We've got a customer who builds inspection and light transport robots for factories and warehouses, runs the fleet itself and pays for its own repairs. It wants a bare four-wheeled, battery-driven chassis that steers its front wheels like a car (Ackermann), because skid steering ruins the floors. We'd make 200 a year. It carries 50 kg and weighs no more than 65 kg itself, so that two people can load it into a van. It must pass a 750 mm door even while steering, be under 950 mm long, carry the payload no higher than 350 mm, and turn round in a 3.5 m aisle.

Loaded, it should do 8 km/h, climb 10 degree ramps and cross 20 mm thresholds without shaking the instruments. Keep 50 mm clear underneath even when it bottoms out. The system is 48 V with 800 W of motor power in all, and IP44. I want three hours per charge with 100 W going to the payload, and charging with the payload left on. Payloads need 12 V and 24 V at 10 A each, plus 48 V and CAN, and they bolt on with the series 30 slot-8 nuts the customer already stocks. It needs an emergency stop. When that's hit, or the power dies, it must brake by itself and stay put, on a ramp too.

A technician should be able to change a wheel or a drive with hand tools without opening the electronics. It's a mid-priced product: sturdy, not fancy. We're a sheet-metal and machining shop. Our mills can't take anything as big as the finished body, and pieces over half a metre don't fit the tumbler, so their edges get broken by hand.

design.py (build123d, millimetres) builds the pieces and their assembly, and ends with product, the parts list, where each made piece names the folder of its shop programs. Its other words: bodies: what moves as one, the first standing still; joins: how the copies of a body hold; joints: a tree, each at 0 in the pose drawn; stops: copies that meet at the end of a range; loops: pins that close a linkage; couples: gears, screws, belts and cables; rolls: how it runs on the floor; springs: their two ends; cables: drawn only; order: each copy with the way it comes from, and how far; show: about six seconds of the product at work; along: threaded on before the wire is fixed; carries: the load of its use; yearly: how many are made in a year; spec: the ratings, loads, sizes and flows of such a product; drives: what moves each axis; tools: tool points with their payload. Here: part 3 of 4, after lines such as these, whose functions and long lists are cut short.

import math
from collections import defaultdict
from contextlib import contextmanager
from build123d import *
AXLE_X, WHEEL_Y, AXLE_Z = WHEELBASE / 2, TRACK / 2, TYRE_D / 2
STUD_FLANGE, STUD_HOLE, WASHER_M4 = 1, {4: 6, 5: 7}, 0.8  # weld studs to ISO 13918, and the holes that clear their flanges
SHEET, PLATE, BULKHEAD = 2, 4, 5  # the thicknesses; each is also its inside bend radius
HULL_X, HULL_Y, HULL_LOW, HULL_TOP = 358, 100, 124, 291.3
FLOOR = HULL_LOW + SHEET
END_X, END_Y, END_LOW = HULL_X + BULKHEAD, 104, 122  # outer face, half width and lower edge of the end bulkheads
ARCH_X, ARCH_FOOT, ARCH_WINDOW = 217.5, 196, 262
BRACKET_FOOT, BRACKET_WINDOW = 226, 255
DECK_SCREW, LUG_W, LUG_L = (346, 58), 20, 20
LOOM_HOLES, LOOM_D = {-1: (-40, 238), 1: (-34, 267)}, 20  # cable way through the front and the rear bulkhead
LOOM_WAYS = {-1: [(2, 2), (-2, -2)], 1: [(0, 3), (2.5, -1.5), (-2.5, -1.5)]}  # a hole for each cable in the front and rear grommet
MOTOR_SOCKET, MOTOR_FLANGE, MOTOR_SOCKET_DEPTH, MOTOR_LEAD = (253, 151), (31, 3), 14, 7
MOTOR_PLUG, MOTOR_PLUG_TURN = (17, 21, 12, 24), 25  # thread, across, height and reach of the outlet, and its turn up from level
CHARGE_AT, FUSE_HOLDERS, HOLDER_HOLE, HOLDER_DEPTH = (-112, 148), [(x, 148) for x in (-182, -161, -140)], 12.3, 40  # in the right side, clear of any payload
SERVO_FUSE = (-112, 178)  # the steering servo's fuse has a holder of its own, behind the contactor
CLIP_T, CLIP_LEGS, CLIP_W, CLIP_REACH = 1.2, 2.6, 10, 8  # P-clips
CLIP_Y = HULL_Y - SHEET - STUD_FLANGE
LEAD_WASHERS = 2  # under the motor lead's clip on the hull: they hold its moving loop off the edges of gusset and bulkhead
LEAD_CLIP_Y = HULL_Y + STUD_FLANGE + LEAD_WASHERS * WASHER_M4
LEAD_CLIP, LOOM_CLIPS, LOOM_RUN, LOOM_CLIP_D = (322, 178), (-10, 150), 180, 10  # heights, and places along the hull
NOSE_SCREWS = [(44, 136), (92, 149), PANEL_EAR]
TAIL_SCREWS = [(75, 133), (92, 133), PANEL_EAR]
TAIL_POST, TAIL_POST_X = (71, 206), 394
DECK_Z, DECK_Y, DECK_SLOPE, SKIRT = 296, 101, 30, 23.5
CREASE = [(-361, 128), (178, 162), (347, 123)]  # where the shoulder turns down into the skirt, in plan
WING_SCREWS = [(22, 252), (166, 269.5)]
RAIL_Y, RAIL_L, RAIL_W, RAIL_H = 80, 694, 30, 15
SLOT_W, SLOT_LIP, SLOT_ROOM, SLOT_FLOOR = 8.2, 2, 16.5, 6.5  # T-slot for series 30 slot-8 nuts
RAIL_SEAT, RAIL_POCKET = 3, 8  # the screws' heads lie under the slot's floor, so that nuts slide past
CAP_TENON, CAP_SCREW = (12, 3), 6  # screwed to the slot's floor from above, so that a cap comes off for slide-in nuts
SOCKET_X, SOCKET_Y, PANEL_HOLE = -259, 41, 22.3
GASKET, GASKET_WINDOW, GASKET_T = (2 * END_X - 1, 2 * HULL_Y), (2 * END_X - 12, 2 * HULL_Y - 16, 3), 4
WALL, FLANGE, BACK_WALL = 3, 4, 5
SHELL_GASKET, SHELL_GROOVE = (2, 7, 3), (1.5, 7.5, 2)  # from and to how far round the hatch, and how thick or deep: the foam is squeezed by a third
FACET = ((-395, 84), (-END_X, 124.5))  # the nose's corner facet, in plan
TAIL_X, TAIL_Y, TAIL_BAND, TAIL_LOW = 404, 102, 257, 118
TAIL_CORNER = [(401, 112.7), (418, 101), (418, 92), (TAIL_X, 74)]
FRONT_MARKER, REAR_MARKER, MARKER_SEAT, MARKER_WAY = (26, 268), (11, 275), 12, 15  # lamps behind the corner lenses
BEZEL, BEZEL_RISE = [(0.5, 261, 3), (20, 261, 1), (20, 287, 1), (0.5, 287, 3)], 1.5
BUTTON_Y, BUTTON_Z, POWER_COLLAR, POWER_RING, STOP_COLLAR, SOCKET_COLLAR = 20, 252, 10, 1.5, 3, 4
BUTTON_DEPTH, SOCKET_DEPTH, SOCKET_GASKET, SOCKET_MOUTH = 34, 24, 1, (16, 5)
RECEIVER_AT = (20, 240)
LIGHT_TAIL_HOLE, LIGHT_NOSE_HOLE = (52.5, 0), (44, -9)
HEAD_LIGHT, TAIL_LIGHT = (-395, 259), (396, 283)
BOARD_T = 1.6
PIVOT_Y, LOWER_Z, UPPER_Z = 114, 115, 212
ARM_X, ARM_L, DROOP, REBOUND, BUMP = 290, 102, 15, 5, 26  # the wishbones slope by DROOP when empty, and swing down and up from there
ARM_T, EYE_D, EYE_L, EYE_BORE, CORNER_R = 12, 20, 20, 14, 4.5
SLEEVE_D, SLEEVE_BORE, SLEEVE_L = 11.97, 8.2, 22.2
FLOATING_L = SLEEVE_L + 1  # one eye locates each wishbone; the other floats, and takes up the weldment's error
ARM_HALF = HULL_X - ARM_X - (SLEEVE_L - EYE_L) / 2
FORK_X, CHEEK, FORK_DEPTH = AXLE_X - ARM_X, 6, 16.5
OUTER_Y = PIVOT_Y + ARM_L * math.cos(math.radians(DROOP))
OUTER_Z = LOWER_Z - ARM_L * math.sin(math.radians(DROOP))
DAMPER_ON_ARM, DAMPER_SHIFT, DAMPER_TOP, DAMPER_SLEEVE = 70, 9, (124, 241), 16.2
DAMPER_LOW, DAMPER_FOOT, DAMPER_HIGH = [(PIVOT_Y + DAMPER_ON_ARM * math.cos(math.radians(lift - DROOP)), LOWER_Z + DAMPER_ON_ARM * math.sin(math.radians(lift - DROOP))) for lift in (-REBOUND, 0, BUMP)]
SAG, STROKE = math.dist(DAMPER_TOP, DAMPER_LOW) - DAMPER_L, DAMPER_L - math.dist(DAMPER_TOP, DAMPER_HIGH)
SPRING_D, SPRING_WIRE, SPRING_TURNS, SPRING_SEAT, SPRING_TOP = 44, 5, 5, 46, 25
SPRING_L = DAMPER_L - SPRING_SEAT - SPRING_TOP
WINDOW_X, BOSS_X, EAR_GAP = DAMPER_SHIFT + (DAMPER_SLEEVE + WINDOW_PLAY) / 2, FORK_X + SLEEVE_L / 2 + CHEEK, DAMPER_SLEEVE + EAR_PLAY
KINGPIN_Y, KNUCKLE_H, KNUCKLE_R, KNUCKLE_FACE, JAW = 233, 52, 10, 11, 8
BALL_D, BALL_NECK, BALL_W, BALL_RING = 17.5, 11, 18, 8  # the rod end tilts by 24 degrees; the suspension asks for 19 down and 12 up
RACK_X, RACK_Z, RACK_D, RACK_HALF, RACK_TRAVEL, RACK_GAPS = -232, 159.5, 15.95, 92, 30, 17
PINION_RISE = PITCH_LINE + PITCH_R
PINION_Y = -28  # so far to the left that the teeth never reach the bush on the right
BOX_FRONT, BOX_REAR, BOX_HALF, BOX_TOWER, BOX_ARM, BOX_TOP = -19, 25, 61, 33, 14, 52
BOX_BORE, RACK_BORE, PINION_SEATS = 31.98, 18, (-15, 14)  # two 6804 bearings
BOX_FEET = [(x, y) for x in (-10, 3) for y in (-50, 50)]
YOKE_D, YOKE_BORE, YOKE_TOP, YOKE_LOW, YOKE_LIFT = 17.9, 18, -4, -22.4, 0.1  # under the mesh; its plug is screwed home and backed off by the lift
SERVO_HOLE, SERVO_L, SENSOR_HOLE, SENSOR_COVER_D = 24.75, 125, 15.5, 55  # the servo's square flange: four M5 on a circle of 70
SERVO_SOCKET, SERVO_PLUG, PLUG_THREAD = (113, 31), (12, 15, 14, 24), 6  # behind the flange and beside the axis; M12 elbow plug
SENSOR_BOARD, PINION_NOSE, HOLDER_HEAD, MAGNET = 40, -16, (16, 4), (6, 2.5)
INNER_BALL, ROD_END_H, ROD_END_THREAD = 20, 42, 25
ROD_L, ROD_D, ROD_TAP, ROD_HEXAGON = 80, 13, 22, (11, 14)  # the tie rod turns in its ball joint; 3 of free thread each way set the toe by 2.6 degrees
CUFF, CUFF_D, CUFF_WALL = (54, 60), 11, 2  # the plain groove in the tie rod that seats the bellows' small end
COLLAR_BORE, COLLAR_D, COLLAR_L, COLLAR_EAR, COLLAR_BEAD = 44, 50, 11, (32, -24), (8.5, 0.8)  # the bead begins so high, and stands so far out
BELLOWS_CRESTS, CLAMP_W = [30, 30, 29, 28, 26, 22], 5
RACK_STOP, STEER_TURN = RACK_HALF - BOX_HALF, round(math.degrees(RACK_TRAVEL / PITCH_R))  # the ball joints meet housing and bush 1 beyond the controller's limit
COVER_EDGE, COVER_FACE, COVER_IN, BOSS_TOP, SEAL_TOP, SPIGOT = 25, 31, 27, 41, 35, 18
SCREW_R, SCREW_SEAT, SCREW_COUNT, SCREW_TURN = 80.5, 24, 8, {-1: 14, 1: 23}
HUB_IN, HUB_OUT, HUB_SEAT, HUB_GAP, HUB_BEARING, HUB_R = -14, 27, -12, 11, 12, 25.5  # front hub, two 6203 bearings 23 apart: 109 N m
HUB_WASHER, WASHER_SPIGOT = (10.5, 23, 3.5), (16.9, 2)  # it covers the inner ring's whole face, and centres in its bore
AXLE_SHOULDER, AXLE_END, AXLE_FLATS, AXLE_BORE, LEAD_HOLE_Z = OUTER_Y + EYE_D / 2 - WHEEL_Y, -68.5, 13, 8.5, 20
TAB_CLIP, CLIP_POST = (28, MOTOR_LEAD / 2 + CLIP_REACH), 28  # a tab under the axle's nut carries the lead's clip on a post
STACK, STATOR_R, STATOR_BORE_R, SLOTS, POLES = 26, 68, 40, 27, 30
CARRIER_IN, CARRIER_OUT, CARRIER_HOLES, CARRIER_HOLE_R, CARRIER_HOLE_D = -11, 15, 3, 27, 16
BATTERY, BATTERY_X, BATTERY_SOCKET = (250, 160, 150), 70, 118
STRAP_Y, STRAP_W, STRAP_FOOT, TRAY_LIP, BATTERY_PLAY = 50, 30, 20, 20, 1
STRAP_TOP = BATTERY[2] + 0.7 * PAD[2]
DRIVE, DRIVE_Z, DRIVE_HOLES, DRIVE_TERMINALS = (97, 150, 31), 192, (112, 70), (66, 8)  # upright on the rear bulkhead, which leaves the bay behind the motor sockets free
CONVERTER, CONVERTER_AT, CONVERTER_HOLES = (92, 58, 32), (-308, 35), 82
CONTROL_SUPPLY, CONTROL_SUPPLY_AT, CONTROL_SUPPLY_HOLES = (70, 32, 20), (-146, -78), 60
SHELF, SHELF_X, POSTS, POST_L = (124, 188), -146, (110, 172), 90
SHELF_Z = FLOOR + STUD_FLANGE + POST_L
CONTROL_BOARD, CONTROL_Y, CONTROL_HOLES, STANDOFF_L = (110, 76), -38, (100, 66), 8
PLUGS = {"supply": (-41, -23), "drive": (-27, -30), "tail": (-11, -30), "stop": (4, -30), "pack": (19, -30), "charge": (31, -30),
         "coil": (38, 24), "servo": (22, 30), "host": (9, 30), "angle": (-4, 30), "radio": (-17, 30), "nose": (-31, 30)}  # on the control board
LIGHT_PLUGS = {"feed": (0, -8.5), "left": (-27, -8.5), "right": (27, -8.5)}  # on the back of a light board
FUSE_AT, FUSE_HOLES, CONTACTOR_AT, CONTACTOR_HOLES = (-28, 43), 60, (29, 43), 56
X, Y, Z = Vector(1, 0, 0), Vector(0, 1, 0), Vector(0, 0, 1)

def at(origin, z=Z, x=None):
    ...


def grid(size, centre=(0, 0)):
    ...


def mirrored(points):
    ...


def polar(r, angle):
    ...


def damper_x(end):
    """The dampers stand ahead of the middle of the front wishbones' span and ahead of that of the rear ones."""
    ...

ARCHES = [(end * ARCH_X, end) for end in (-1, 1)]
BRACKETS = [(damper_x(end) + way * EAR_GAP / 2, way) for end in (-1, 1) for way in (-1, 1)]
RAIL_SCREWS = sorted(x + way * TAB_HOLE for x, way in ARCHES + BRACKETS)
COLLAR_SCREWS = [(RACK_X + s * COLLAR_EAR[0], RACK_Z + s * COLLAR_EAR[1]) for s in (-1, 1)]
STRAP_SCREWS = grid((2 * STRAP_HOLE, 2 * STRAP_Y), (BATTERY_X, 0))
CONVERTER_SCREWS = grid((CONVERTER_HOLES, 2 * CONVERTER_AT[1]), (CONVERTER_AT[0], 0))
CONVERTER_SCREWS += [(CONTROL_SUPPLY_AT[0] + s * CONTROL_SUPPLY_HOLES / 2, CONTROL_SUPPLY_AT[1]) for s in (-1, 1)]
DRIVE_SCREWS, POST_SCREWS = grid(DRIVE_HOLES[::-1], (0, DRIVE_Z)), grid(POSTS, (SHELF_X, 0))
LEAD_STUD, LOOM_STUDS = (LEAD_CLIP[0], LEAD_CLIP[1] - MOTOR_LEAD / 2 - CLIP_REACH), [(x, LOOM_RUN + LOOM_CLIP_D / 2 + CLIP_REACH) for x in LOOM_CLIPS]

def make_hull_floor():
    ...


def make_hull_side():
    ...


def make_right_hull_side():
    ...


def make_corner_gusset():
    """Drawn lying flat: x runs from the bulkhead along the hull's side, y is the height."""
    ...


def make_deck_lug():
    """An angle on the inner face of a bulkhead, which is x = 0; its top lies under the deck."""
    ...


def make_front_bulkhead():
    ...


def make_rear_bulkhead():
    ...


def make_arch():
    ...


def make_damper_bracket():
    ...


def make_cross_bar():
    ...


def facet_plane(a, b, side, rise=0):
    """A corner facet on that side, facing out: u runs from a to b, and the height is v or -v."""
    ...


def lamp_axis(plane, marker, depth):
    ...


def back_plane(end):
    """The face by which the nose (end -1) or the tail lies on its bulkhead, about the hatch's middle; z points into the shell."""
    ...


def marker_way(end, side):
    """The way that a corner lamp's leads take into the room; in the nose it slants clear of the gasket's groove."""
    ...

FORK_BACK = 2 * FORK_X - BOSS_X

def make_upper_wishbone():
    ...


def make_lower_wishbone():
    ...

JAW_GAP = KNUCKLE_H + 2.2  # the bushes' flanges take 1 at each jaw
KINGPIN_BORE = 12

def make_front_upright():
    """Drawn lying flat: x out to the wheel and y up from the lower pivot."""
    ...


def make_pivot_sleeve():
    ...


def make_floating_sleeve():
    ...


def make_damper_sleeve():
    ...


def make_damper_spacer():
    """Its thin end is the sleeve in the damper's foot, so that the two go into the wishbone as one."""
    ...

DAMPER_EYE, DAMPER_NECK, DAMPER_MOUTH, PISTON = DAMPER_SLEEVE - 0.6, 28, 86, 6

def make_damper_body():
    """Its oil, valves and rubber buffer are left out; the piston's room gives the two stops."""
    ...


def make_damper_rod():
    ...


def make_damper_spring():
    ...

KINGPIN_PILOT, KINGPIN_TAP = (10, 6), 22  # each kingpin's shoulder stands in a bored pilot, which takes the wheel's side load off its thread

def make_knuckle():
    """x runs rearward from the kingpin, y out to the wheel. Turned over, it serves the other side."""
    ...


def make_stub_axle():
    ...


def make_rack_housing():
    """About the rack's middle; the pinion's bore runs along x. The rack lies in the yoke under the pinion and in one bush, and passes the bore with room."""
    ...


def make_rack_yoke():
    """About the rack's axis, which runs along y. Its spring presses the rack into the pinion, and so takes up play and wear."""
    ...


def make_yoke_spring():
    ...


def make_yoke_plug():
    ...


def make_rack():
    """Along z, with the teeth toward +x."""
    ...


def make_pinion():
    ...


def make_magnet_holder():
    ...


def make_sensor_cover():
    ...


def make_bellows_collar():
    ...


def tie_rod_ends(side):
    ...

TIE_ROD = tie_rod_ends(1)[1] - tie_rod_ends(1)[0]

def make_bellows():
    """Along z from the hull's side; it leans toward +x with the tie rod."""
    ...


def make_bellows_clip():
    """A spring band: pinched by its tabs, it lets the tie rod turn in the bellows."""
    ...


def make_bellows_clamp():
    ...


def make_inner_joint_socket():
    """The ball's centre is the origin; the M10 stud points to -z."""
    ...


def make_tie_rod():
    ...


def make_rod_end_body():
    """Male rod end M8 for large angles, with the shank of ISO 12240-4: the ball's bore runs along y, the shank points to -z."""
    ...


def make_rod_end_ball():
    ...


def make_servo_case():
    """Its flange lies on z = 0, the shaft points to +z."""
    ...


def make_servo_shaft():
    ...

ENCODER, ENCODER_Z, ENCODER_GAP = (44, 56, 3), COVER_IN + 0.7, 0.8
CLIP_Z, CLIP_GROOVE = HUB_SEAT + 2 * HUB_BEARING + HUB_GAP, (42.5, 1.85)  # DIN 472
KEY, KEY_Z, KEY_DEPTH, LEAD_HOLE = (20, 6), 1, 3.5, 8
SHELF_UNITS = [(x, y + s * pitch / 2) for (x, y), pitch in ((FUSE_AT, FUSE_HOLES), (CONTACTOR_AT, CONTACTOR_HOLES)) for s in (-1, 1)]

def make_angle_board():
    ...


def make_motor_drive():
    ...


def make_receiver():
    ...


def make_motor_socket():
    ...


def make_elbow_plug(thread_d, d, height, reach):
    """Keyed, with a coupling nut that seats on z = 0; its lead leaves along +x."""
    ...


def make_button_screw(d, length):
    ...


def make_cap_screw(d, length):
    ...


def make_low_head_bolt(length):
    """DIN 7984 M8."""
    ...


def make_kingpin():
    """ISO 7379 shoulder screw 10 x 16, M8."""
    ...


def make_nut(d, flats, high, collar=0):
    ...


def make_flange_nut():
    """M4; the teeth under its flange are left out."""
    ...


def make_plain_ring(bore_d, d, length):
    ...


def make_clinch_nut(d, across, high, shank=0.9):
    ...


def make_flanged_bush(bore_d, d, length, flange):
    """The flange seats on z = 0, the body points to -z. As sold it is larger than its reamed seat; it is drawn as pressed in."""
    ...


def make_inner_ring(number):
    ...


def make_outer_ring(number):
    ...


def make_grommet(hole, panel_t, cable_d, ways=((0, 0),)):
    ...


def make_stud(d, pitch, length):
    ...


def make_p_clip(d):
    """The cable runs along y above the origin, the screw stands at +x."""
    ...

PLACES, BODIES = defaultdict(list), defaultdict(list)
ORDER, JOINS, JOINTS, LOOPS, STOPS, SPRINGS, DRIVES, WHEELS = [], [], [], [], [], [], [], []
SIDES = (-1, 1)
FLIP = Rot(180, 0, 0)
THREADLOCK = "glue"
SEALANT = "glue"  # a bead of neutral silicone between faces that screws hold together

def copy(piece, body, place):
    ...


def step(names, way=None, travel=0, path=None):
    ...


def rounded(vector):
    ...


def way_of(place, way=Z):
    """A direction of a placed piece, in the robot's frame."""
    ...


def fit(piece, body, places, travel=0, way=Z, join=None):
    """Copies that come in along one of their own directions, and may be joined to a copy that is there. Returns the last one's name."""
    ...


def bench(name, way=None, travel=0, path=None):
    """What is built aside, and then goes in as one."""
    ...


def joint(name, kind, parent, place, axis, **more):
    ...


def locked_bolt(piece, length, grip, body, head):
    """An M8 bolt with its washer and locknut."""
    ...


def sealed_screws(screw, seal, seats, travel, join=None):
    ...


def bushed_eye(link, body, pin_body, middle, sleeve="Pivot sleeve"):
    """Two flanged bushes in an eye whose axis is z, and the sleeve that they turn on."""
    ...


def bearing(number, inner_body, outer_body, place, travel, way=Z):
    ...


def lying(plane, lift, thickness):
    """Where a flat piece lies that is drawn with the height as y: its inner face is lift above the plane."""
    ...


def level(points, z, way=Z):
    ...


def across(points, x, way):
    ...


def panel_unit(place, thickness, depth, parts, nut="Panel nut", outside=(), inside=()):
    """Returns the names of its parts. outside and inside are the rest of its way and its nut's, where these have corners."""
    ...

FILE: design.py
def sealed_socket(seat, parts):
    fit("Socket gasket", "hull", seat, 5)
    socket, *caps = panel_unit(seat * Pos(0, 0, SOCKET_GASKET), SHEET + SOCKET_GASKET, SOCKET_DEPTH, parts)
    JOINS.extend([cap, socket, "press"] for cap in caps)


def clipped(clip, body, seats, d):
    """P-clips under their washers; each seat is the foot of the screw, with x pointing away from the cable."""
    fit(clip, body, [seat * Pos(-d / 2 - CLIP_REACH, 0, 0) for seat in seats], 12)
    fit("Washer M4", body, [seat * Pos(0, 0, CLIP_LEGS) for seat in seats], 10)
    return [seat * Pos(0, 0, CLIP_LEGS + WASHER_M4) for seat in seats]


def build_hull():
    """Studs are welded to the flat sheets through a template, and nuts pressed in. The ears come from the laser with their holes. In the welding jig a pin runs through each pair,
    and clamps both against a ground spacer bar, which holds them in line, square and at their distance while the hull is MAG welded tight all round, and until it is cold.
    What error is left, the floating sleeve takes up along the pivot, and the bolts' 0.4 of play in the ears across it."""
    floor = fit("Hull floor", "hull", Pos(0, 0, HULL_LOW))
    fit("Stud M5", "hull", level(STRAP_SCREWS + POST_SCREWS, FLOOR), 5, join=(floor, "weld"))
    fit("Stud M4", "hull", level(CONVERTER_SCREWS, FLOOR), 5, join=(floor, "weld"))
    walls = []
    for s, piece in zip(SIDES, ("Hull side", "Right hull side")):
        with bench(f"side {len(walls) + 1}", Y * s, 30):
            walls.append(fit(piece, "hull", at((0, s * (HULL_Y - SHEET), 0), Y * s, X * -s)))
            fit("Clinch nut M4", "hull", [at((x, s * (HULL_Y - SHEET), z), Y * -s) for x, z in COLLAR_SCREWS], 5, join=(walls[-1], "press"))
            fit("Stud M4", "hull", [*[at((x, s * (HULL_Y - SHEET), z), Y * -s) for x, z in LOOM_STUDS], at((LEAD_STUD[0], s * HULL_Y, LEAD_STUD[1]), Y * s)], 5, join=(walls[-1], "weld"))
    JOINS.extend([wall, floor, "weld"] for wall in walls)
    bulkheads = [fit("Front bulkhead", "hull", Pos(-END_X, 0, 0), 20, -X, (floor, "weld"))]
    with bench("rear bulkhead", X, 30):
        bulkheads.append(fit("Rear bulkhead", "hull", Pos(HULL_X, 0, 0), join=(floor, "weld")))
        fit("Stud M4", "hull", across(DRIVE_SCREWS, HULL_X, -X), 5, join=(bulkheads[1], "weld"))
    members = [fit(piece, "hull", at((x, 0, 0), Z, X * tabs), 110) for piece, places in (("Arch", ARCHES), ("Damper bracket", BRACKETS)) for x, tabs in places]
    JOINS.extend([member, wall, "weld"] for member in bulkheads + members for wall in walls)
    fit("Cross bar", "hull", [at((x, 0, 0), Z, X * way) for x, way in ARCHES], 30, -Z, (floor, "weld"))
    lugs = {}
    for end, bulkhead in zip(SIDES, bulkheads):
        for s, wall in zip(SIDES, walls):
            gusset = fit("Corner gusset", "hull", at((end * HULL_X, s * (HULL_Y + SHEET / 2), 0), Y * end, X * -end), 30, Z * s * end, (wall, "weld"))
            JOINS.append([gusset, bulkhead, "weld"])
            lugs[end, s] = fit("Deck lug", "hull", at((end * HULL_X, s * DECK_SCREW[1], DECK_Z - SHEET), Z, X * end), 25, join=(bulkhead, "weld"))
    step([copy("Motor drive", "hull", at((HULL_X, 0, DRIVE_Z), -X, Z))], path=[X * -16, Z * -2, X * -126, Z * 170])
    fit("Flange nut M4", "hull", across(DRIVE_SCREWS, HULL_X - 3, -X), 10)
    for s, piece in zip(SIDES, ("Converter 12 V", "Converter 24 V")):
        step([copy(piece, "hull", Pos(CONVERTER_AT[0], s * CONVERTER_AT[1], FLOOR))], path=[Z * 16, X * 170, Z * 170])
    fit("Control converter", "hull", Pos(*CONTROL_SUPPLY_AT, FLOOR), 170)
    fit("Flange nut M4", "hull", level(CONVERTER_SCREWS, FLOOR + 3), 10)
    for s, bulkhead, grommet in zip(SIDES, bulkheads, ("Front loom grommet", "Rear loom grommet")):
        fit(grommet, "hull", at((s * HULL_X, *LOOM_HOLES[s]), X * s, Y * s), 10, join=(bulkhead, "snap"))
    fit("Receiver", "hull", at((-END_X, *RECEIVER_AT), -X, Y), 10, join=(bulkheads[0], "glue"))
    return walls, lugs

def build_steering_gear():
    middle = Pos(RACK_X, 0, RACK_Z)
    shaft, yoke = middle * at((0, PINION_Y, PINION_RISE), X, -Z), middle * Pos(0, PINION_Y, 0)
    rear, front = shaft * Pos(0, 0, BOX_REAR) * FLIP, shaft * Pos(0, 0, BOX_FRONT) * FLIP
    with bench("steering gear", path=[X * 60, Z * 180]):
        housing = fit("Rack housing", "hull", middle)
        bush = fit("Rack bush", "hull", middle * at(Y * (BOX_HALF - 1), Y), 20, join=(housing, "press"))
        rack = fit("Rack", "rack", middle * at((0, 0, 0), Y, Z), RACK_HALF + BOX_HALF + 5, -Z)
        with bench("pinion", X, 50):
            pinion = fit("Pinion", "steering", shaft)
            holder = fit("Magnet holder", "steering", shaft * Pos(0, 0, PINION_NOSE), 8, -Z, (pinion, "glue"))
            fit("Sensor magnet", "steering", shaft * Pos(0, 0, PINION_NOSE - HOLDER_HEAD[1]), 5, -Z, (holder, "glue"))
        for z, way in zip(PINION_SEATS, (-Z, Z)):
            inner, outer = bearing(6804, "steering", "hull", shaft * Pos(0, 0, z), 14, way)
            JOINS.extend([[inner, pinion, "press"], [outer, housing, "press"]])
        fit("Rack yoke", "hull", yoke, 35, -Z)
        fit("Yoke spring", "hull", yoke * Pos(0, 0, YOKE_LOW - YOKE_LIFT), 25, -Z)
        fit("Yoke plug", "hull", yoke * Pos(0, 0, YOKE_LOW - YOKE_LIFT) * FLIP, 14, join=(housing, THREADLOCK))
        servo = copy("Steering servo", "hull", rear), copy("Steering servo shaft", "steering", rear)
        step(servo, X, 40)
        fit("Cap screw M5x16", "hull", [rear * Pos(x, y, -8) * FLIP for x, y in grid((2 * SERVO_HOLE, 2 * SERVO_HOLE))], 18)
        fit("Sensor cover", "hull", front, 10)
        face = front * Pos(0, 0, PLATE + BOARD_T)
        fit("Angle board", "hull", face * FLIP, 10, -Z)
        fit("Screw M3x12", "hull", [face * Pos(p) for p in grid((2 * SENSOR_HOLE, 2 * SENSOR_HOLE))], 14)
    sealed_screws("Screw M6x12", "Bonded seal M6", level([(RACK_X + x, y) for x, y in BOX_FEET], HULL_LOW, -Z), 14)
    fit("Servo plug", "hull", rear * at((0, -SERVO_SOCKET[1], -SERVO_SOCKET[0]), -Y, Z), 12)
    joint("steering", "hinge", "hull", shaft, X, range=[-STEER_TURN, STEER_TURN])
    joint("rack", "slide", "hull", middle, Y, range=[-RACK_STOP, RACK_STOP])
    DRIVES.append({"joint": "steering", "by": list(servo), "rated": 10, "peak": 20, "speed": 300, "brake": False})
    return rack, pinion, (housing, bush)


def build_tie_rod(name, side, stop, collar):
    inner, outer = tie_rod_ends(side)
    along = (outer - inner).normalized()
    wall = Pos(RACK_X, side * HULL_Y, RACK_Z)
    rod, boot = at(inner, along, Z.cross(along)), at(wall.position, Y * side, Vector(along.X, 0, along.Z))
    socket = copy("Inner ball joint", "rack", at(inner, Y * side, X))
    step([socket, copy("Tie rod", name, rod)], Y * side, 45)
    JOINS.append([socket, RACK, THREADLOCK])
    bellows = fit("Bellows", "hull", boot, 90, Z.rotate(Axis.Y, TIE_ROD.get_angle(Y)), (collar, "press"))
    fit("Bellows clamp", "hull", boot * Pos(0, 0, COLLAR_BEAD[0] - CLAMP_W), 90, join=(bellows, "clamp"))
    fit("Bellows clip", name, rod * Pos(0, 0, (sum(CUFF) - CLAMP_W) / 2), 40)
    with bench(f"{name} end", along, ROD_TAP):
        step([copy("Rod end", name, rod * Pos(0, 0, TIE_ROD.length)), copy("Rod end ball", name.replace("tie rod", "knuckle"), Pos(outer) * Rot(90, 0, 0))])
        fit("Jam nut", name, rod * Pos(0, 0, ROD_L), ROD_END_THREAD, -Z)
    joint(name, "ball", "rack", rod, along, range=[-30, 30])
    STOPS.append({"joint": "rack", "at": -side * RACK_STOP, "between": [socket, stop]})
    SPRINGS.append({"copy": bellows, "from": ["hull", rounded(wall.position + Y * side * COLLAR_L / 2)], "to": [name, rounded(inner + along * sum(CUFF) / 2)]})


def build_wishbones(corner, end, side):
    lower, upper, upright, damper, rod = [f"{corner} {link}" for link in ("lower arm", "upper arm", "upright", "damper", "damper rod")]
    out = (Y * side).rotate(Axis.X, -side * DROOP)
    arms = {body: at((end * ARM_X, side * PIVOT_Y, z), (X * end).cross(out), X * end) for body, z in ((lower, LOWER_Z), (upper, UPPER_Z))}
    foot, top = [at((damper_x(end), side * y, z), X) for y, z in (DAMPER_FOOT, DAMPER_TOP)]
    strut = at(foot.position, top.position - foot.position, X)
    with bench(damper, out, 60):
        parts = [copy("Damper body", damper, strut), copy("Damper rod", rod, strut), copy("Damper spring", damper, strut * Pos(0, 0, SPRING_SEAT))]
        step(parts)
        fit("Damper sleeve", "hull", top * Pos(0, 0, -DAMPER_SLEEVE / 2), DAMPER_SLEEVE + 2)
        fit("Damper spacer", lower, foot * Pos(0, 0, -DAMPER_SLEEVE / 2), DAMPER_SLEEVE + 2)
    grip = EAR_GAP + 2 * PLATE
    locked_bolt("Damper top bolt", 35, grip, "hull", at(top.position + X * grip / 2, X))
    for body, piece, way in ((lower, "Lower wishbone", -Z), (upper, "Upper wishbone", out)):
        with bench(body, way, 60 if body == lower else 110):
            arm = fit(piece, body, arms[body])
            for s in SIDES:
                bushed_eye(arm, body, "hull", arms[body] * at(X * s * (ARM_HALF - EYE_L / 2), X * -s), "Pivot sleeve" if s > 0 else "Floating sleeve")
        for s, face, grip in ((-1, ARCH_X, PLATE + FLOATING_L), (1, END_X, BULKHEAD + SLEEVE_L)):
            locked_bolt("Inner pivot bolt", 40, grip, "hull", arms[body] * at(X * (face - ARM_X), X * s))
    locked_bolt("Damper foot bolt", 70, 2 * BOSS_X, lower, arms[lower] * at((BOSS_X, DAMPER_ON_ARM, 0), X))
    lift = X * side
    # Empty, as drawn, each spring carries 142 N, and the wheel drops by 8.5 into a dip; 50 kg lifts the wishbones by 9 degrees, which leaves 30 of bump.
    joint(lower, "hinge", "hull", arms[lower], lift, range=[-REBOUND, BUMP], holds_by="load")
    joint(upper, "hinge", "hull", arms[upper], lift)
    joint(upright, "hinge", lower, arms[lower] * Pos(FORK_X, ARM_L, 0), lift)
    joint(damper, "hinge", lower, foot, lift)
    joint(rod, "slide", damper, strut * Pos(0, 0, DAMPER_MOUTH), -way_of(strut), range=[round(-SAG, 3), round(STROKE, 3)])
    LOOPS.append({"between": [upright, upper], "at": rounded((arms[upper] * Pos(FORK_X, ARM_L, 0)).position), "axis": rounded(X)})
    LOOPS.append({"between": [rod, "hull"], "at": rounded(top.position), "axis": rounded(X)})
    STOPS.extend({"joint": lower, "at": angle, "between": parts[:2]} for angle in (-REBOUND, BUMP))
    SPRINGS.append({"copy": parts[2], "from": [damper, rounded((strut * Pos(0, 0, SPRING_SEAT)).position)], "to": [rod, rounded((strut * Pos(0, 0, SPRING_SEAT + SPRING_L)).position)]})
    return arms


def upright_eyes(upright, body, arms):
    for arm_body, arm in arms.items():
        bushed_eye(upright, body, arm_body, arm * at((FORK_X, ARM_L, 0), X))


def outer_pivots(arms):
    for body, arm in arms.items():
        locked_bolt("Outer pivot bolt", 45, BOSS_X - FORK_BACK, body, arm * at((FORK_BACK, ARM_L, 0), -X))


def hub_centre(end, side, turn=0):
    across_x, up = polar(1, turn)
    return at((end * AXLE_X, side * WHEEL_Y, AXLE_Z), Y * side, (across_x, 0, up))


def cover_screws(body, face):
    fit("Cover screw", body, [face * Pos(*polar(SCREW_R, 360 * k / SCREW_COUNT), SCREW_SEAT) for k in range(SCREW_COUNT)], 20)


def build_front_corner(corner, side, stop, wall):
    upright, knuckle, wheel, tie_rod = [f"{corner} {link}" for link in ("upright", "knuckle", "wheel", "tie rod")]
    ears = [at((x, side * HULL_Y, z), Y * side) for x, z in COLLAR_SCREWS]
    with bench(f"{corner} collar", Y * side, 40):
        collar = fit("Bellows collar", "hull", at((RACK_X, side * HULL_Y, RACK_Z), Y * side, Vector(COLLAR_EAR[0], 0, COLLAR_EAR[1])), join=(wall, SEALANT))
        fit("Limiter", "hull", ears, 6, join=(collar, "press"))
    fit("Flanged screw M4x10", "hull", [ear * Pos(0, 0, FLANGE) for ear in ears], 12)
    arms = build_wishbones(corner, -1, side)
    build_tie_rod(tie_rod, side, stop, collar)
    pivot, hub = Pos(-AXLE_X, side * KINGPIN_Y, AXLE_Z), hub_centre(-1, side, SCREW_TURN[-1])
    with bench(upright, Y * side, 40):
        carrier = fit("Front upright", upright, at((-AXLE_X, side * OUTER_Y, OUTER_Z), X * side, Y * side))
        upright_eyes(carrier, upright, arms)
        fit("Kingpin bush", upright, [pivot * at(Z * s * JAW_GAP / 2, Z * -s) for s in SIDES], 10, join=(carrier, "press"))
        locked = fit("Knuckle", knuckle, pivot * at((0, 0, 0), Z * side, X), 40, Y), THREADLOCK
        fit("Kingpin", knuckle, [pivot * at(Z * s * (KNUCKLE_H / 2 - KINGPIN_PILOT[1]), Z * s) for s in SIDES], 31, join=locked)  # 15 N m
        fit("Stub axle", knuckle, pivot * at(Y * side * KNUCKLE_FACE, Y * side, X), 22, join=locked)
    outer_pivots(arms)
    ball = Pos(tie_rod_ends(side)[1])
    fit("Rod end screw", knuckle, ball * Pos(0, 0, BALL_W / 2), 32, join=locked)  # 15 N m
    with bench(wheel, Y * side, 80):
        dish = fit("Front wheel", wheel, hub)
        for z in (HUB_SEAT, HUB_SEAT + HUB_BEARING + HUB_GAP):
            _, outer = bearing(6203, knuckle, wheel, hub * Pos(0, 0, z), 45)
            JOINS.append([outer, dish, "press"])
            if z == HUB_SEAT:
                fit("Inner bearing spacer", knuckle, hub * Pos(0, 0, z + HUB_BEARING), 30)
                fit("Outer bearing spacer", wheel, hub * Pos(0, 0, z + HUB_BEARING), 30)
        fit("Circlip", wheel, hub * Pos(0, 0, CLIP_Z), 8)
        tyre = fit("Tyre", wheel, hub, 60, join=(dish, "press"))
    fit("Hub washer", knuckle, hub * Pos(0, 0, CLIP_Z), 20)
    fit("Locknut M10", knuckle, hub * Pos(0, 0, CLIP_Z + HUB_WASHER[2]), 18)  # 20 N m: 10 kN, or 65 MPa on the ring's face
    fit("Outer cover", wheel, hub, 30)
    cover_screws(wheel, hub)
    joint(knuckle, "hinge", upright, pivot, Z)
    joint(wheel, "hinge", knuckle, hub, -Y)
    LOOPS.append({"type": "ball", "between": [tie_rod, knuckle], "at": rounded(ball.position), "axis": rounded(Z)})
    WHEELS.append([wheel, tyre])


def build_hub_motor(corner, upright, wheel, fixed, hub):
    """Returns the stator, the rotor and the tyre."""
    out = way_of(fixed)
    axle = fit("Motor axle", upright, fixed)
    fit("Axle key", upright, fixed * at((10 - KEY_DEPTH, 0, KEY_Z), X, Z), 8)
    fit("Lead bush", upright, fixed * at((-4.5, 0, LEAD_HOLE_Z), -X), 8, join=(axle, "press"))
    fit("Lead seal", upright, fixed * Pos(0, 0, AXLE_END), 12, -Z, (axle, "press"))
    carrier = fit("Stator carrier", upright, fixed, 52, join=(axle, "press"))
    stator = [copy("Stator stack", upright, fixed), copy("Stator windings", upright, fixed)]
    step(stator, -out, 90)
    JOINS.append([stator[0], carrier, "glue"])
    fit("Hall board", upright, fixed * Pos(0, 0, STACK / 2 + 5.5) * Rot(0, 0, 145), 25, join=(stator[1], "glue"))
    fit("Encoder reader", upright, fixed * Pos(25, 0, CARRIER_OUT), 25, join=(carrier, "glue"))
    with bench(f"{corner} inner cover", -out, 70):
        lid = fit("Inner cover", wheel, hub * FLIP)
        _, outer = bearing(6004, upright, wheel, hub * Pos(0, 0, -26), 16)
        JOINS.append([outer, lid, "press"])
        fit("Axle seal", wheel, hub * Pos(0, 0, -SEAL_TOP), 10, -Z, (lid, "press"))
    with bench(f"{corner} rotor", out, 70):
        rim = fit("Motor rim", wheel, hub, join=(lid, SEALANT))
        rotor = fit("Magnet ring", wheel, hub, 45, join=(rim, "glue"))
        tyre = fit("Tyre", wheel, hub, 60, join=(rim, "press"))
    cover_screws(wheel, hub * FLIP)
    with bench(f"{corner} outer cover", out, 30):
        lid = fit("Outer cover", wheel, hub, join=(rim, SEALANT))
        _, outer = bearing(6202, upright, wheel, hub * Pos(0, 0, COVER_IN), 14, -Z)
        JOINS.append([outer, lid, "press"])
        fit("Encoder ring", wheel, hub * Pos(0, 0, ENCODER_Z - ENCODER[2]), 10, -Z, (lid, "glue"))
    cover_screws(wheel, hub)
    return stator[0], rotor, tyre


def build_rear_corner(corner, side, wall):
    """Upright and motor go on, and come off, as one: by the two outer pivot bolts, and the lead's plug and clip on the hull's side."""
    upright, wheel = f"{corner} upright", f"{corner} wheel"
    arms = build_wishbones(corner, 1, side)
    fixed, hub = hub_centre(1, side), hub_centre(1, side, SCREW_TURN[1])
    with bench(upright, Y * side, 60):
        upright_eyes(fit("Rear upright", upright, at((AXLE_X, side * OUTER_Y, OUTER_Z), Y * side, X * -side)), upright, arms)
        with bench(f"{corner} motor", Y * side, 60):
            stator, rotor, tyre = build_hub_motor(corner, upright, wheel, fixed, hub)
        inner_face = OUTER_Y - EYE_D / 2
        post = lambda y, way: at((AXLE_X + TAB_CLIP[0], side * y, AXLE_Z + TAB_CLIP[1]), Y * side * way, Z)
        with bench(f"{corner} tab", Y * -side, 14):
            tab = fit("Axle tab", upright, at((AXLE_X, side * (inner_face - SHEET / 2), AXLE_Z), -Y, X))
            fit("Clinch nut M4", upright, post(inner_face, 1), 5, join=(tab, "press"))
        fit("Axle nut", upright, fixed * Pos(0, 0, AXLE_SHOULDER - EYE_D - SHEET) * FLIP, 12)  # 80 N m: friction alone then holds twice the motor's peak torque
        fit("Clip spacer", upright, post(inner_face - SHEET, -1), 10)
        fit("Screw M4x35", upright, clipped("Motor lead clip", upright, [post(inner_face - SHEET - CLIP_POST, -1)], MOTOR_LEAD), 37)
    outer_pivots(arms)
    socket = at((MOTOR_SOCKET[0], side * HULL_Y, MOTOR_SOCKET[1]), Y * side, X.rotate(Axis.Y, -MOTOR_PLUG_TURN))
    JOINS.append([*panel_unit(socket, SHEET, MOTOR_SOCKET_DEPTH, {"Motor socket": 0}, outside=[X * -150], inside=[Y * -side * 45, Z * 170]), wall, SEALANT])
    fit("Motor plug", "hull", socket * Pos(0, 0, MOTOR_FLANGE[1]), PLUG_THREAD + 1)
    seat = at((LEAD_STUD[0], side * LEAD_CLIP_Y, LEAD_STUD[1]), Y * side, -Z)
    for k in range(LEAD_WASHERS, 0, -1):
        fit("Washer M4", "hull", seat * Pos(0, 0, -k * WASHER_M4), 12)
    fit("Locknut M4", "hull", clipped("Motor lead clip", "hull", [seat], MOTOR_LEAD), 9)
    joint(wheel, "hinge", upright, hub, -Y)
    DRIVES.append({"joint": wheel, "by": [stator, rotor], "rated": 15.6, "peak": 35, "speed": 214 * 6, "brake": False})
    WHEELS.append([wheel, tyre])


def build_electrics(wall):
    sealed_socket(at((CHARGE_AT[0], HULL_Y, CHARGE_AT[1]), Y, Z), {"Charging socket": 0, "Charging socket cap": SOCKET_COLLAR})
    for x, z in (*FUSE_HOLDERS, SERVO_FUSE):
        JOINS.append([*panel_unit(at((x, HULL_Y, z), Y, X), SHEET, HOLDER_DEPTH, {"Fuse holder": 0}, "Fuse holder nut"), wall, SEALANT])
    fit("Battery tray", "hull", Pos(BATTERY_X, 0, FLOOR), 170)
    fit("Locknut M4", "hull", clipped("Loom clip", "hull", [at((x, s * CLIP_Y, z), Y * -s, Z) for x, z in LOOM_STUDS for s in SIDES], LOOM_CLIP_D), 9)
    fit("Battery", "hull", Pos(BATTERY_X, 0, FLOOR + SHEET), 170)
    for k, s in enumerate(SIDES, 1):
        with bench(f"strap {k}", Z, 170):
            foot = Pos(BATTERY_X, s * STRAP_Y, FLOOR + SHEET)
            fit("Battery pad", "hull", foot * Pos(0, 0, STRAP_TOP), 10, -Z, (fit("Battery strap", "hull", foot), "glue"))
    fit("Locknut M5", "hull", level(STRAP_SCREWS, FLOOR + 2 * SHEET), 10)
    fit("Shelf post", "hull", level(POST_SCREWS, FLOOR + STUD_FLANGE), 170)
    base, holes = Pos(SHELF_X, 0, SHELF_Z), grid(CONTROL_HOLES, (0, CONTROL_Y))
    with bench("shelf", Z, 80):
        shelf = fit("Shelf", "hull", base)
        fit("Board standoff", "hull", [base * Pos(p) for p in holes], 10, -Z, (shelf, "press"))
        fit("Clinch nut M4", "hull", [base * Pos(p) * FLIP for p in SHELF_UNITS], 5, join=(shelf, "press"))
        fit("Control board", "hull", base * Pos(0, CONTROL_Y, STANDOFF_L), 20)
        fit("Screw M3x6", "hull", [base * Pos(*p, STANDOFF_L + BOARD_T) for p in holes], 8)
        for piece, place in (("Fuse block", FUSE_AT), ("Contactor", CONTACTOR_AT)):
            fit(piece, "hull", base * Pos(*place, SHEET) * Rot(0, 0, 90), 20)
        fit("Screw M4x8", "hull", [base * Pos(*p, SHEET + 3) for p in SHELF_UNITS], 10)
    fit("Screw M5x10", "hull", level(POST_SCREWS, SHELF_Z + SHEET), 12)


def markers(shell, facet, lamp, lens, rise=0):
    for side in SIDES:
        plane = facet_plane(*facet, side, rise)
        fit("Marker lamp", "hull", at(lamp_axis(plane, lamp, MARKER_SEAT), plane.z_dir), 20, join=(shell, "glue"))
        fit(lens, "hull", lying(plane, -WALL, WALL), 6, Z * plane.y_dir.Z, (shell, "glue"))


def sealed_back(shell, end, screws):
    """The sleeves are pressed in from the back, and the gasket is stuck into its groove."""
    fit("Limiter", "hull", across(mirrored(screws), end * END_X, X * end), 6, -Z, (shell, "press"))
    fit("Shell gasket", "hull", back_plane(end).location * Pos(0, 0, SHELL_GROOVE[2] - SHELL_GASKET[2]), 6, -Z, (shell, "glue"))


def build_nose_and_tail():
    with bench("nose", -X, 60):
        nose = fit("Nose", "hull", Pos())
        sealed_back(nose, -1, NOSE_SCREWS)
        fit("Head lens", "hull", Pos(), 15, -X, (nose, "glue"))
        markers(nose, FACET, FRONT_MARKER, "Front marker lens")
        back, holes = HEAD_LIGHT[0] + BOARD_T, mirrored([(LIGHT_NOSE_HOLE[0], HEAD_LIGHT[1] - LIGHT_NOSE_HOLE[1])])
        fit("Light board", "hull", at((back, 0, HEAD_LIGHT[1]), -X, Y), 40, -Z)
        fit("Tapping screw", "hull", across(holes, back, X), 11)
    fit("Flanged screw M4x8", "hull", across(mirrored(NOSE_SCREWS), -END_X - FLANGE, -X), 10)
    with bench("tail", X, 70):
        tail = fit("Tail", "hull", Pos())
        sealed_back(tail, 1, TAIL_SCREWS)
        fit("Long limiter", "hull", across(mirrored([TAIL_POST]), END_X, X), TAIL_POST_X - END_X + 2, -Z, (tail, "press"))
        fit("Tail lens", "hull", at((TAIL_X - WALL, 0, 0), X, Y), 6, join=(tail, "glue"))
        markers(tail, TAIL_CORNER[:2], REAR_MARKER, "Rear marker lens", BEZEL_RISE)
        back, holes = TAIL_LIGHT[0] - BOARD_T, mirrored([(LIGHT_TAIL_HOLE[0], TAIL_LIGHT[1])])
        with bench("tail light", path=[X * -6, Z * -12, X * -40]):
            board = fit("Light board", "hull", at((back, 0, TAIL_LIGHT[1]), X, Y))
            fit("Board nut", "hull", across(holes, back, -X), 5, join=(board, "press"))
        fit("Black screw M3x12", "hull", across(holes, TAIL_X, X), 14, join=(tail, SEALANT))
        panel_unit(at((TAIL_X, -BUTTON_Y, BUTTON_Z), X, Y), WALL, BUTTON_DEPTH, {"Power button": 0, "Power button ring": POWER_COLLAR, "Power button cap": POWER_COLLAR})
        fit("Stop bracket", "hull", at((TAIL_X - WALL, BUTTON_Y, BUTTON_Z), X, Y), 45, -Z)
        panel_unit(at((TAIL_X, BUTTON_Y, BUTTON_Z), X, Y), WALL + SHEET, BUTTON_DEPTH, {"Stop button": 0, "Stop button head": STOP_COLLAR})
    fit("Flanged screw M4x8", "hull", across(mirrored(TAIL_SCREWS), END_X + FLANGE, X), 10)
    fit("Flanged screw M4x35", "hull", across(mirrored([TAIL_POST]), TAIL_POST_X, X), 38)


def build_deck(lugs):
    with bench("deck", Z, 70):
        deck = fit("Deck", "hull", Pos())
        fit("Deck gasket", "hull", Pos(0, 0, DECK_Z - SHEET - GASKET_T), 60, -Z, (deck, "glue"))
        for side in SIDES:
            skirt = facet_plane(*CREASE[1:], side)
            holes = [skirt.location * Pos(u, v * skirt.y_dir.Z) for u, v in WING_SCREWS]
            fit("Clinch nut M3", "hull", [hole * Pos(0, 0, -SHEET) * FLIP for hole in holes], 5, join=(deck, "press"))
            fit("Wing", "hull", lying(skirt, 0, SHEET), 10, Z * skirt.y_dir.Z)
            for piece, hole in zip(("Screw M3x6", "Black screw M3x6"), holes):
                fit(piece, "hull", hole * Pos(0, 0, SHEET), 8)
        sealed_socket(Pos(SOCKET_X, SOCKET_Y, DECK_Z), {"Payload socket": 0, "Payload socket cap": SOCKET_COLLAR})
        sealed_socket(Pos(SOCKET_X, -SOCKET_Y, DECK_Z), {"Host socket": 0})
        fit("Rail", "hull", [Pos(0, s * RAIL_Y, DECK_Z) for s in SIDES], 20, join=(deck, SEALANT))
        fit("Rail cap", "hull", [at((end * RAIL_L / 2, s * RAIL_Y, DECK_Z), Z, X * end) for end in SIDES for s in SIDES], 15, X)
        fit("Black screw M3x8", "hull", level(grid((RAIL_L - 2 * CAP_SCREW, 2 * RAIL_Y)), DECK_Z + SLOT_FLOOR + CAP_TENON[1]), 15)
    for (end, s), lug in lugs.items():
        sealed_screws("Screw M4x8", "Bonded seal M4", [Pos(end * DECK_SCREW[0], s * DECK_SCREW[1], DECK_Z)], 10, (lug, THREADLOCK))
    sealed_screws("Rail screw", "Bonded seal M4", level([(x, s * RAIL_Y) for x in RAIL_SCREWS for s in SIDES], DECK_Z + RAIL_SEAT), 28)


WALLS, LUGS = build_hull()
RACK, PINION, RACK_STOPS = build_steering_gear()
for hand, side, stop, wall in zip(("left", "right"), SIDES, RACK_STOPS, WALLS):
    build_front_corner(f"front {hand}", side, stop, wall)
    build_rear_corner(f"rear {hand}", side, wall)
build_electrics(WALLS[1])
build_nose_and_tail()
build_deck(LUGS)


# ---------------------------------------------------------------- cables


def run(d, body, corners):
    """Points and directions along straight runs, bent to a little over three diameters at each corner."""
    corners = [Vector(corner) for corner in corners]
    runs = [(b - a).normalized() for a, b in zip(corners, corners[1:])]
    through = [(corners[0], runs[0])]
    for k, (before, after) in enumerate(zip(runs, runs[1:]), 1):
        cut = 3.1 * d * math.tan(math.radians(before.get_angle(after) / 2))
        through += [(corners[k] - before * cut, before), (corners[k] + after * cut, after)]
    return [[body, rounded(point), rounded(way)] for point, way in [*through, (corners[-1], runs[-1])]]


def cable(d, colour, *corners, body="hull", onward=()):
    return {"d": d, "finish": f"{colour} rubber", "through": [*run(d, body, corners), *onward]}


def from_plug(name, height):
    """The first run of a lead that rises from a plug of the control board."""
    x, y = SHELF_X + PLUGS[name][0], CONTROL_Y + PLUGS[name][1]
    return (x, y, SHELF_Z + STANDOFF_L + BOARD_T), (x, y, height)


def light_plug(end, name, run):
    """The last run of a lead into the back of the head light (end -1) or the tail light."""
    x, z = TAIL_LIGHT if end > 0 else HEAD_LIGHT
    u, v = LIGHT_PLUGS[name]
    return (x - end * run, u, z + end * v), (x - end * BOARD_T, u, z + end * v)


def marker_lead(end, side):
    """Two cores in one jacket, soldered to the lamp's legs."""
    facet, lamp, rise = (TAIL_CORNER[:2], REAR_MARKER, BEZEL_RISE) if end > 0 else (FACET, FRONT_MARKER, 0)
    legs = lamp_axis(facet_plane(*facet, side, rise), lamp, MARKER_WAY)
    return cable(3, "black", legs, legs + marker_way(end, side) * 24, *light_plug(end, "left" if side < 0 else "right", 17))


def to_drive(side, rise, run=34):
    """The last run of a lead into the motor drive's left or right row of terminals."""
    return [(HULL_X - DRIVE[2] - DRIVE_TERMINALS[1] - gap, side * DRIVE_TERMINALS[0], DRIVE_Z + rise) for gap in (run, 0)]


def motor_leads(side):
    """From the socket's contacts, straight for the first 11, to the drive; from the plug to the clip on the hull, in a free loop of radius 32 to 44 to the clip on the upright, and through the axle; and its cores inside the motor."""
    upright, (x, z) = f"rear {'left' if side < 0 else 'right'} upright", MOTOR_SOCKET
    hull_y, wheel_y = side * (LEAD_CLIP_Y + CLIP_T + MOTOR_LEAD / 2), side * (OUTER_Y - EYE_D / 2 - SHEET - CLIP_POST - CLIP_T - MOTOR_LEAD / 2)
    outlet = lambda reach: Vector(x, side * (HULL_Y + MOTOR_FLANGE[1] + MOTOR_PLUG[2]), z) + X.rotate(Axis.Y, -MOTOR_PLUG_TURN) * reach
    loop_x, contacts_y = AXLE_X + TAB_CLIP[0] + CLIP_W / 2, HULL_Y - MOTOR_SOCKET_DEPTH

    def core(d, colour, turn, *onward):
        u, v = polar(1.9, turn)
        return cable(d, colour, *[(AXLE_X + a, side * (WHEEL_Y + c), AXLE_Z + b) for a, b, c in [(u, v, 5), (u, v, LEAD_HOLE_Z + u), (-14, v, LEAD_HOLE_Z + u), *onward]], body=upright)

    return [cable(MOTOR_LEAD, "black", (x, side * contacts_y, z), *[(x + run, side * (contacts_y - 33), z) for run in (0, 30)], *to_drive(side, -33, 14)),
            cable(MOTOR_LEAD, "black", outlet(MOTOR_PLUG[3]), outlet(MOTOR_PLUG[3] + 8), (LEAD_CLIP[0] - 14, hull_y, LEAD_CLIP[1]), (loop_x, hull_y, LEAD_CLIP[1]),
                  onward=run(MOTOR_LEAD, upright, [(loop_x, wheel_y, AXLE_Z), (AXLE_X, wheel_y, AXLE_Z), (AXLE_X, side * (WHEEL_Y + 5), AXLE_Z)])),
            core(2.1, "blue", 0, (-34, 0, 22), (-47, 0, 18)), core(2.1, "yellow", 72, (-34, 12, 21), (-45, 16, 18)), core(2.1, "green", -72, (-34, -12, 21), (-45, -16, 18)),
            core(2, "grey", 144, (-34, 6, 19), (-49, 8, 19.3)), core(1.8, "white", -144, (-18, -19, 20), (25, -19, 20), (25, -10, 20))]


PACK_X, PACK_Z = BATTERY_X - BATTERY[0] / 2 - 8, FLOOR + SHEET + BATTERY_SOCKET
FUSE_TOP, FUSE_FRONT, CONTACTOR_TOP = SHELF_Z + SHEET + 18, SHELF_X + FUSE_AT[0] - 24, SHELF_Z + SHEET + 45
CONVERTER_TOP, CONTROL_SUPPLY_TOP = FLOOR + CONVERTER[2], FLOOR + CONTROL_SUPPLY[2]
SERVO_X, SERVO_Y, SERVO_Z = RACK_X + BOX_REAR + SERVO_SOCKET[0] - SERVO_PLUG[3], PINION_Y + SERVO_SOCKET[1] + SERVO_PLUG[2], RACK_Z + PINION_RISE
SOCKET_Z, CHARGE_Y = DECK_Z + SOCKET_GASKET - SOCKET_DEPTH, HULL_Y + SOCKET_GASKET - SOCKET_DEPTH
BUTTON_X, BUTTON_TABS, LOOM_Y = TAIL_X - BUTTON_DEPTH + 5, BUTTON_Z - 9, CLIP_Y - CLIP_T - LOOM_CLIP_D / 2


def from_deck(y, reach):
    """From the plug under a deck socket, through a service loop that lets the deck be lifted by 120 and unplugged, to x = reach."""
    return (SOCKET_X, y, SOCKET_Z), (SOCKET_X, y, 245), (-324, y, 245), (-324, y, 210), (reach, y, 210)


def outlet_pole(k, colour, reach, *onward):
    return cable(3, colour, *from_deck(SOCKET_Y + 3 * (k - 2.5), reach), *onward)


def to_holder(holder, y, height):
    x, z = holder
    return (x, y, height), (x, y, z + 5.5)


def to_servo(dy, dz, run=52):
    return [(SERVO_X - gap, SERVO_Y + dy, SERVO_Z + dz) for gap in (run, 0)]


def along_wall(side, dy, dz, start, end):
    """Through the clips beside the battery."""
    return [(x, side * LOOM_Y + dy, LOOM_RUN + dz) for x in (start, end)]


def through_bulkhead(end, way):
    """Under the damper brackets, and through that hole of the grommet."""
    (y, z), (dy, dz) = LOOM_HOLES[end], LOOM_WAYS[end][way]
    under = [(300, y + dy, BRACKET_WINDOW - 17 + dz)] if end > 0 else []
    return [*under, *[(end * x, y + dy, z + dz) for x in (335, END_X + 12)]]


CABLES = [
    cable(6, "red", (PACK_X, 15, PACK_Z), (-135, 15, PACK_Z - 3), (-153, 21, PACK_Z - 3)),  # battery to fuse block
    cable(6, "black", (PACK_X, 8, PACK_Z), (-165, 8, PACK_Z - 3), (-188, 20, PACK_Z - 3)),
    cable(4.5, "red", (-156, 55, FUSE_TOP), (-156, 55, 281), (-117, 55, 281), (-117, 55, CONTACTOR_TOP)),  # fuse block to contactor
    cable(4.5, "red", (-117, 31, CONTACTOR_TOP), (-117, 31, 286), (-70, LOOM_Y, 282), *along_wall(1, 0, 2.4, -70, 205), *to_drive(1, 8)),  # contactor to motor drive
    cable(4.5, "black", (-156, 63, FUSE_TOP), (-156, 63, 272), (-120, 84, 270), (-77, LOOM_Y, 268), *along_wall(1, 0, -2.4, -77, 205), *to_drive(1, -4)),  # its return, to the minus bar
    cable(4.5, "red", (-122, 31, CONTACTOR_TOP - 2.5), (-144, 31, CONTACTOR_TOP - 2.5), (-144, 88, CONTACTOR_TOP - 2.5), *to_holder(SERVO_FUSE, 86, 205)),  # the contactor's switched side to the servo's fuse
    cable(3, "red", *[(SERVO_FUSE[0], y, SERVO_FUSE[1]) for y in (HULL_Y - HOLDER_DEPTH, 42)], (-160, 42, 180), *to_servo(1.6, 1.6, 42)),  # and on to the steering servo
    cable(3, "black", (FUSE_FRONT, 29, 228), (-236, 29, 228), (-236, 22, 190), *to_servo(-1.6, 1.6)),  # its return, to the minus bar
    cable(6, "black", (FUSE_FRONT, 58, 228), (-335, 58, 228), (-335, 58, CONVERTER_TOP)),  # fuse block to the 24 V converter
    cable(6, "black", (FUSE_FRONT, 22, 230), (-262, 22, 230), (-335, -24, 220), (-335, -24, CONVERTER_TOP)),  # to the 12 V converter
    cable(4.5, "black", (-192, 34, FUSE_TOP), (-192, 34, 276), (-160, -88, 276), (-160, -88, CONTROL_SUPPLY_TOP)),  # and to the control converter

    cable(3, "orange", *from_plug("supply", 250), (-167, -88, 250), (-167, -88, CONTROL_SUPPLY_TOP)),  # its 12 V to the control board
    cable(3, "orange", (-300, -10, CONVERTER_TOP), (-300, -10, 182), (-262, 74, 182), *to_holder(FUSE_HOLDERS[0], 74, 182)),  # 12 V to its outlet's fuse
    cable(3, "red", (-161, 68, 229), *to_holder(FUSE_HOLDERS[1], 86, 229)),  # 48 V
    cable(3, "yellow", (-290, 60, CONVERTER_TOP), (-290, 60, 190), (-250, 74, 190), *to_holder(FUSE_HOLDERS[2], 74, 190)),  # 24 V
    outlet_pole(5, "orange", -250, (-215, 64, 196), *to_holder(FUSE_HOLDERS[0], 64, 196)),  # and from the fuses to the payload socket
    outlet_pole(4, "red", -246, (-212, 64, 202), *to_holder(FUSE_HOLDERS[1], 64, 202)),
    outlet_pole(3, "yellow", -240, (-206, 64, 208), *to_holder(FUSE_HOLDERS[2], 64, 208)),
    outlet_pole(2, "black", -232, (-216, SOCKET_Y - 1.5, 228), (FUSE_FRONT, SOCKET_Y - 1.5, 228)),  # their three returns
    outlet_pole(1, "black", -282, (-282, SOCKET_Y - 4.5, CONVERTER_TOP)),
    outlet_pole(0, "black", -300, (-288, -17, 200), (-288, -17, CONVERTER_TOP)),
    cable(6, "black", (CHARGE_AT[0], CHARGE_Y, CHARGE_AT[1] + 2), (CHARGE_AT[0], 44, CHARGE_AT[1] + 2), (PACK_X + 3, 16, 162), (PACK_X + 3, 16, PACK_Z - 9)),  # charging socket to the battery's charge port
    cable(3, "grey", *from_plug("charge", 240), (-76, -40, 240), (-74, -20, 200), (-72, 30, 144), (CHARGE_AT[0], 52, 143), (CHARGE_AT[0], CHARGE_Y, 143)),  # its pilot pole
    cable(3, "grey", *from_plug("pack", 246), (-84, -4, PACK_Z), (PACK_X, -4, PACK_Z)),  # CAN to the battery
    cable(3, "black", *from_plug("coil", 254), (-106, 20, 254)),  # the contactor's coil and mirror contact
    cable(4, "grey", *from_plug("drive", 262), (-70, -LOOM_Y, 262), *along_wall(-1, 0, 2.8, -70, 202), *to_drive(-1, 8)),  # CAN, logic supply and stop to the motor drive
    cable(3, "grey", *from_plug("servo", 257), (-228, 6, 257), (-228, 12, 182), *to_servo(0, -2.2)),  # CAN to the steering servo
    cable(3, "grey", *from_deck(-SOCKET_Y - 7, -262), (-225, -24, 253), *from_plug("host", 253)[::-1]),  # CAN to the host socket
    cable(3, "black", *from_plug("angle", 249), (-230, -4, 249), (-276, PINION_Y, 222), (-276, PINION_Y, SERVO_Z), (RACK_X + BOX_FRONT - PLATE - BOARD_T, PINION_Y, SERVO_Z)),  # angle board
    cable(3, "black", *from_plug("radio", 245), (-230, -14, 243), *through_bulkhead(-1, 0), (-374, -10, RECEIVER_AT[1]), (-370, RECEIVER_AT[0] - 22, RECEIVER_AT[1])),  # receiver
    cable(3, "black", *from_plug("nose", 240), (-230, -20, 237), *through_bulkhead(-1, 1), *light_plug(-1, "feed", 20)),  # head light
    cable(3, "black", *from_plug("tail", 256), (-75, 3 - LOOM_Y, 256), *along_wall(-1, 3, -0.5, -75, 222), *through_bulkhead(1, 0), *light_plug(1, "feed", 21)),  # tail light
    cable(3, "black", *from_plug("stop", 251), (-80, -LOOM_Y, 251), *along_wall(-1, 0, -3.1, -80, 222), *through_bulkhead(1, 1), (BUTTON_X, -36, 222), (BUTTON_X, BUTTON_Y, 222), (BUTTON_X, BUTTON_Y, BUTTON_TABS)),  # stop button
    cable(3, "black", (PACK_X, -14, PACK_Z), (-76, -14, PACK_Z), (-65, -3 - LOOM_Y, 235), *along_wall(-1, -3, -0.5, -65, 222), *through_bulkhead(1, 2),
          (BUTTON_X + 4, -42, 212), (BUTTON_X + 4, -BUTTON_Y, 212), (BUTTON_X + 4, -BUTTON_Y, BUTTON_TABS)),  # power button
    *[marker_lead(end, side) for end in SIDES for side in SIDES],
    *[lead for side in SIDES for lead in motor_leads(side)],
]


def placed(piece, shape):
    return [place * shape for place in PLACES[piece]]


if __name__ == "__main__":
    assembly = Compound(children=[
        *placed("Hull floor", make_hull_floor()),  # Hull floor
        *placed("Stud M5", make_stud(5, 0.8, 12)),  # Stud M5
        *placed("Stud M4", make_stud(4, 0.7, 12)),  # Stud M4
        *placed("Hull side", make_hull_side()),  # Hull side
        *placed("Right hull side", make_right_hull_side()),  # Right hull side
        *placed("Clinch nut M4", make_clinch_nut(4, 7.9, 2)),  # Clinch nut M4
        *placed("Front bulkhead", make_front_bulkhead()),  # Front bulkhead
        *placed("Rear bulkhead", make_rear_bulkhead()),  # Rear bulkhead
        *placed("Arch", make_arch()),  # Arch
        *placed("Damper bracket", make_damper_bracket()),  # Damper bracket
        *placed("Cross bar", make_cross_bar()),  # Cross bar
        *placed("Corner gusset", make_corner_gusset()),  # Corner gusset
        *placed("Deck lug", make_deck_lug()),  # Deck lug
        *placed("Motor drive", make_motor_drive()),  # Motor drive
        *placed("Flange nut M4", make_flange_nut()),  # Flange nut M4
        *placed("Motor socket", make_motor_socket()),  # Motor socket
        *placed("Motor plug", make_elbow_plug(*MOTOR_PLUG)),  # Motor plug
        *placed("Front loom grommet", make_grommet(LOOM_D, BULKHEAD, 3, [(-y, z) for y, z in LOOM_WAYS[-1]])),  # Front loom grommet
        *placed("Clip spacer", make_plain_ring(4.3, 8, CLIP_POST)),  # Clip spacer
        *placed("Motor lead clip", make_p_clip(MOTOR_LEAD)),  # Motor lead clip
        *placed("Washer M4", make_plain_ring(4.3, 9, WASHER_M4)),  # Washer M4
        *placed("Locknut M4", make_nut(4, 7, 3.2, 1.8)),  # Locknut M4
        *placed("Rear loom grommet", make_grommet(LOOM_D, BULKHEAD, 3, LOOM_WAYS[1])),  # Rear loom grommet
        *placed("Receiver", make_receiver()),  # Receiver
        *placed("Rack housing", make_rack_housing()),  # Rack housing
        *placed("Rack bush", make_flanged_bush(16, RACK_BORE, 17, 24)),  # Rack bush
        *placed("Rack", make_rack()),  # Rack
        *placed("Rack yoke", make_rack_yoke()),  # Rack yoke
        *placed("Yoke spring", make_yoke_spring()),  # Yoke spring
        *placed("Yoke plug", make_yoke_plug()),  # Yoke plug
        *placed("Pinion", make_pinion()),  # Pinion
        *placed("Magnet holder", make_magnet_holder()),  # Magnet holder
        *placed("Sensor magnet", make_plain_ring(0, *MAGNET)),  # Sensor magnet
        *placed("Inner ring 6804", make_inner_ring(6804)),  # Inner ring 6804
        *placed("Outer ring 6804", make_outer_ring(6804)),  # Outer ring 6804
        *placed("Steering servo", make_servo_case()),  # Steering servo
        *placed("Steering servo shaft", make_servo_shaft()),  # Steering servo shaft
        *placed("Servo plug", make_elbow_plug(*SERVO_PLUG)),  # Servo plug
        *placed("Cap screw M5x16", make_cap_screw(5, 16)),  # Cap screw M5x16
        *placed("Sensor cover", make_sensor_cover()),  # Sensor cover
        *placed("Angle board", make_angle_board()),  # Angle board
        *placed("Screw M3x12", make_button_screw(3, 12)),  # Screw M3x12
        *placed("Bonded seal M6", make_plain_ring(6.7, 11, 1)),  # Bonded seal M6
        *placed("Screw M6x12", make_button_screw(6, 12)),  # Screw M6x12
        *placed("Bellows collar", make_bellows_collar()),  # Bellows collar
        *placed("Screw M4x8", make_button_screw(4, 8)),  # Screw M4x8
        *placed("Damper body", make_damper_body()),  # Damper body
        *placed("Damper rod", make_damper_rod()),  # Damper rod
        *placed("Damper spring", make_damper_spring()),  # Damper spring
        *placed("Damper sleeve", make_damper_sleeve()),  # Damper sleeve
        *placed("Damper top bolt", make_low_head_bolt(35)),  # Damper top bolt
        *placed("Washer M8", make_plain_ring(8.4, 16, 1.6)),  # Washer M8
        *placed("Locknut M8", make_nut(8, 13, 5.5, 2.5)),  # Locknut M8
        *placed("Lower wishbone", make_lower_wishbone()),  # Lower wishbone
        *placed("Pivot bush", make_flanged_bush(12, EYE_BORE, 9, 20)),  # Pivot bush
        *placed("Floating sleeve", make_floating_sleeve()),  # Floating sleeve
        *placed("Pivot sleeve", make_pivot_sleeve()),  # Pivot sleeve
        *placed("Inner pivot bolt", make_low_head_bolt(40)),  # Inner pivot bolt
        *placed("Upper wishbone", make_upper_wishbone()),  # Upper wishbone
        *placed("Damper spacer", make_damper_spacer()),  # Damper spacer
        *placed("Damper foot bolt", make_low_head_bolt(70)),  # Damper foot bolt
        *placed("Inner ball joint", make_inner_joint_socket()),  # Inner ball joint
        *placed("Tie rod", make_tie_rod()),  # Tie rod
        *placed("Bellows", make_bellows()),  # Bellows
        *placed("Bellows clamp", make_bellows_clamp()),  # Bellows clamp
        *placed("Bellows clip", make_bellows_clip()),  # Bellows clip
        *placed("Jam nut", make_nut(8, 13, 4)),  # Jam nut
        *placed("Rod end", make_rod_end_body()),  # Rod end
        *placed("Rod end ball", make_rod_end_ball()),  # Rod end ball
        *placed("Front upright", make_front_upright()),  # Front upright
        *placed("Kingpin bush", make_flanged_bush(10, KINGPIN_BORE, 9, 18)),  # Kingpin bush
        *placed("Knuckle", make_knuckle()),  # Knuckle
        *placed("Kingpin", make_kingpin()),  # Kingpin
        *placed("Stub axle", make_stub_axle()),  # Stub axle
        *placed("Outer pivot bolt", make_low_head_bolt(45)),  # Outer pivot bolt
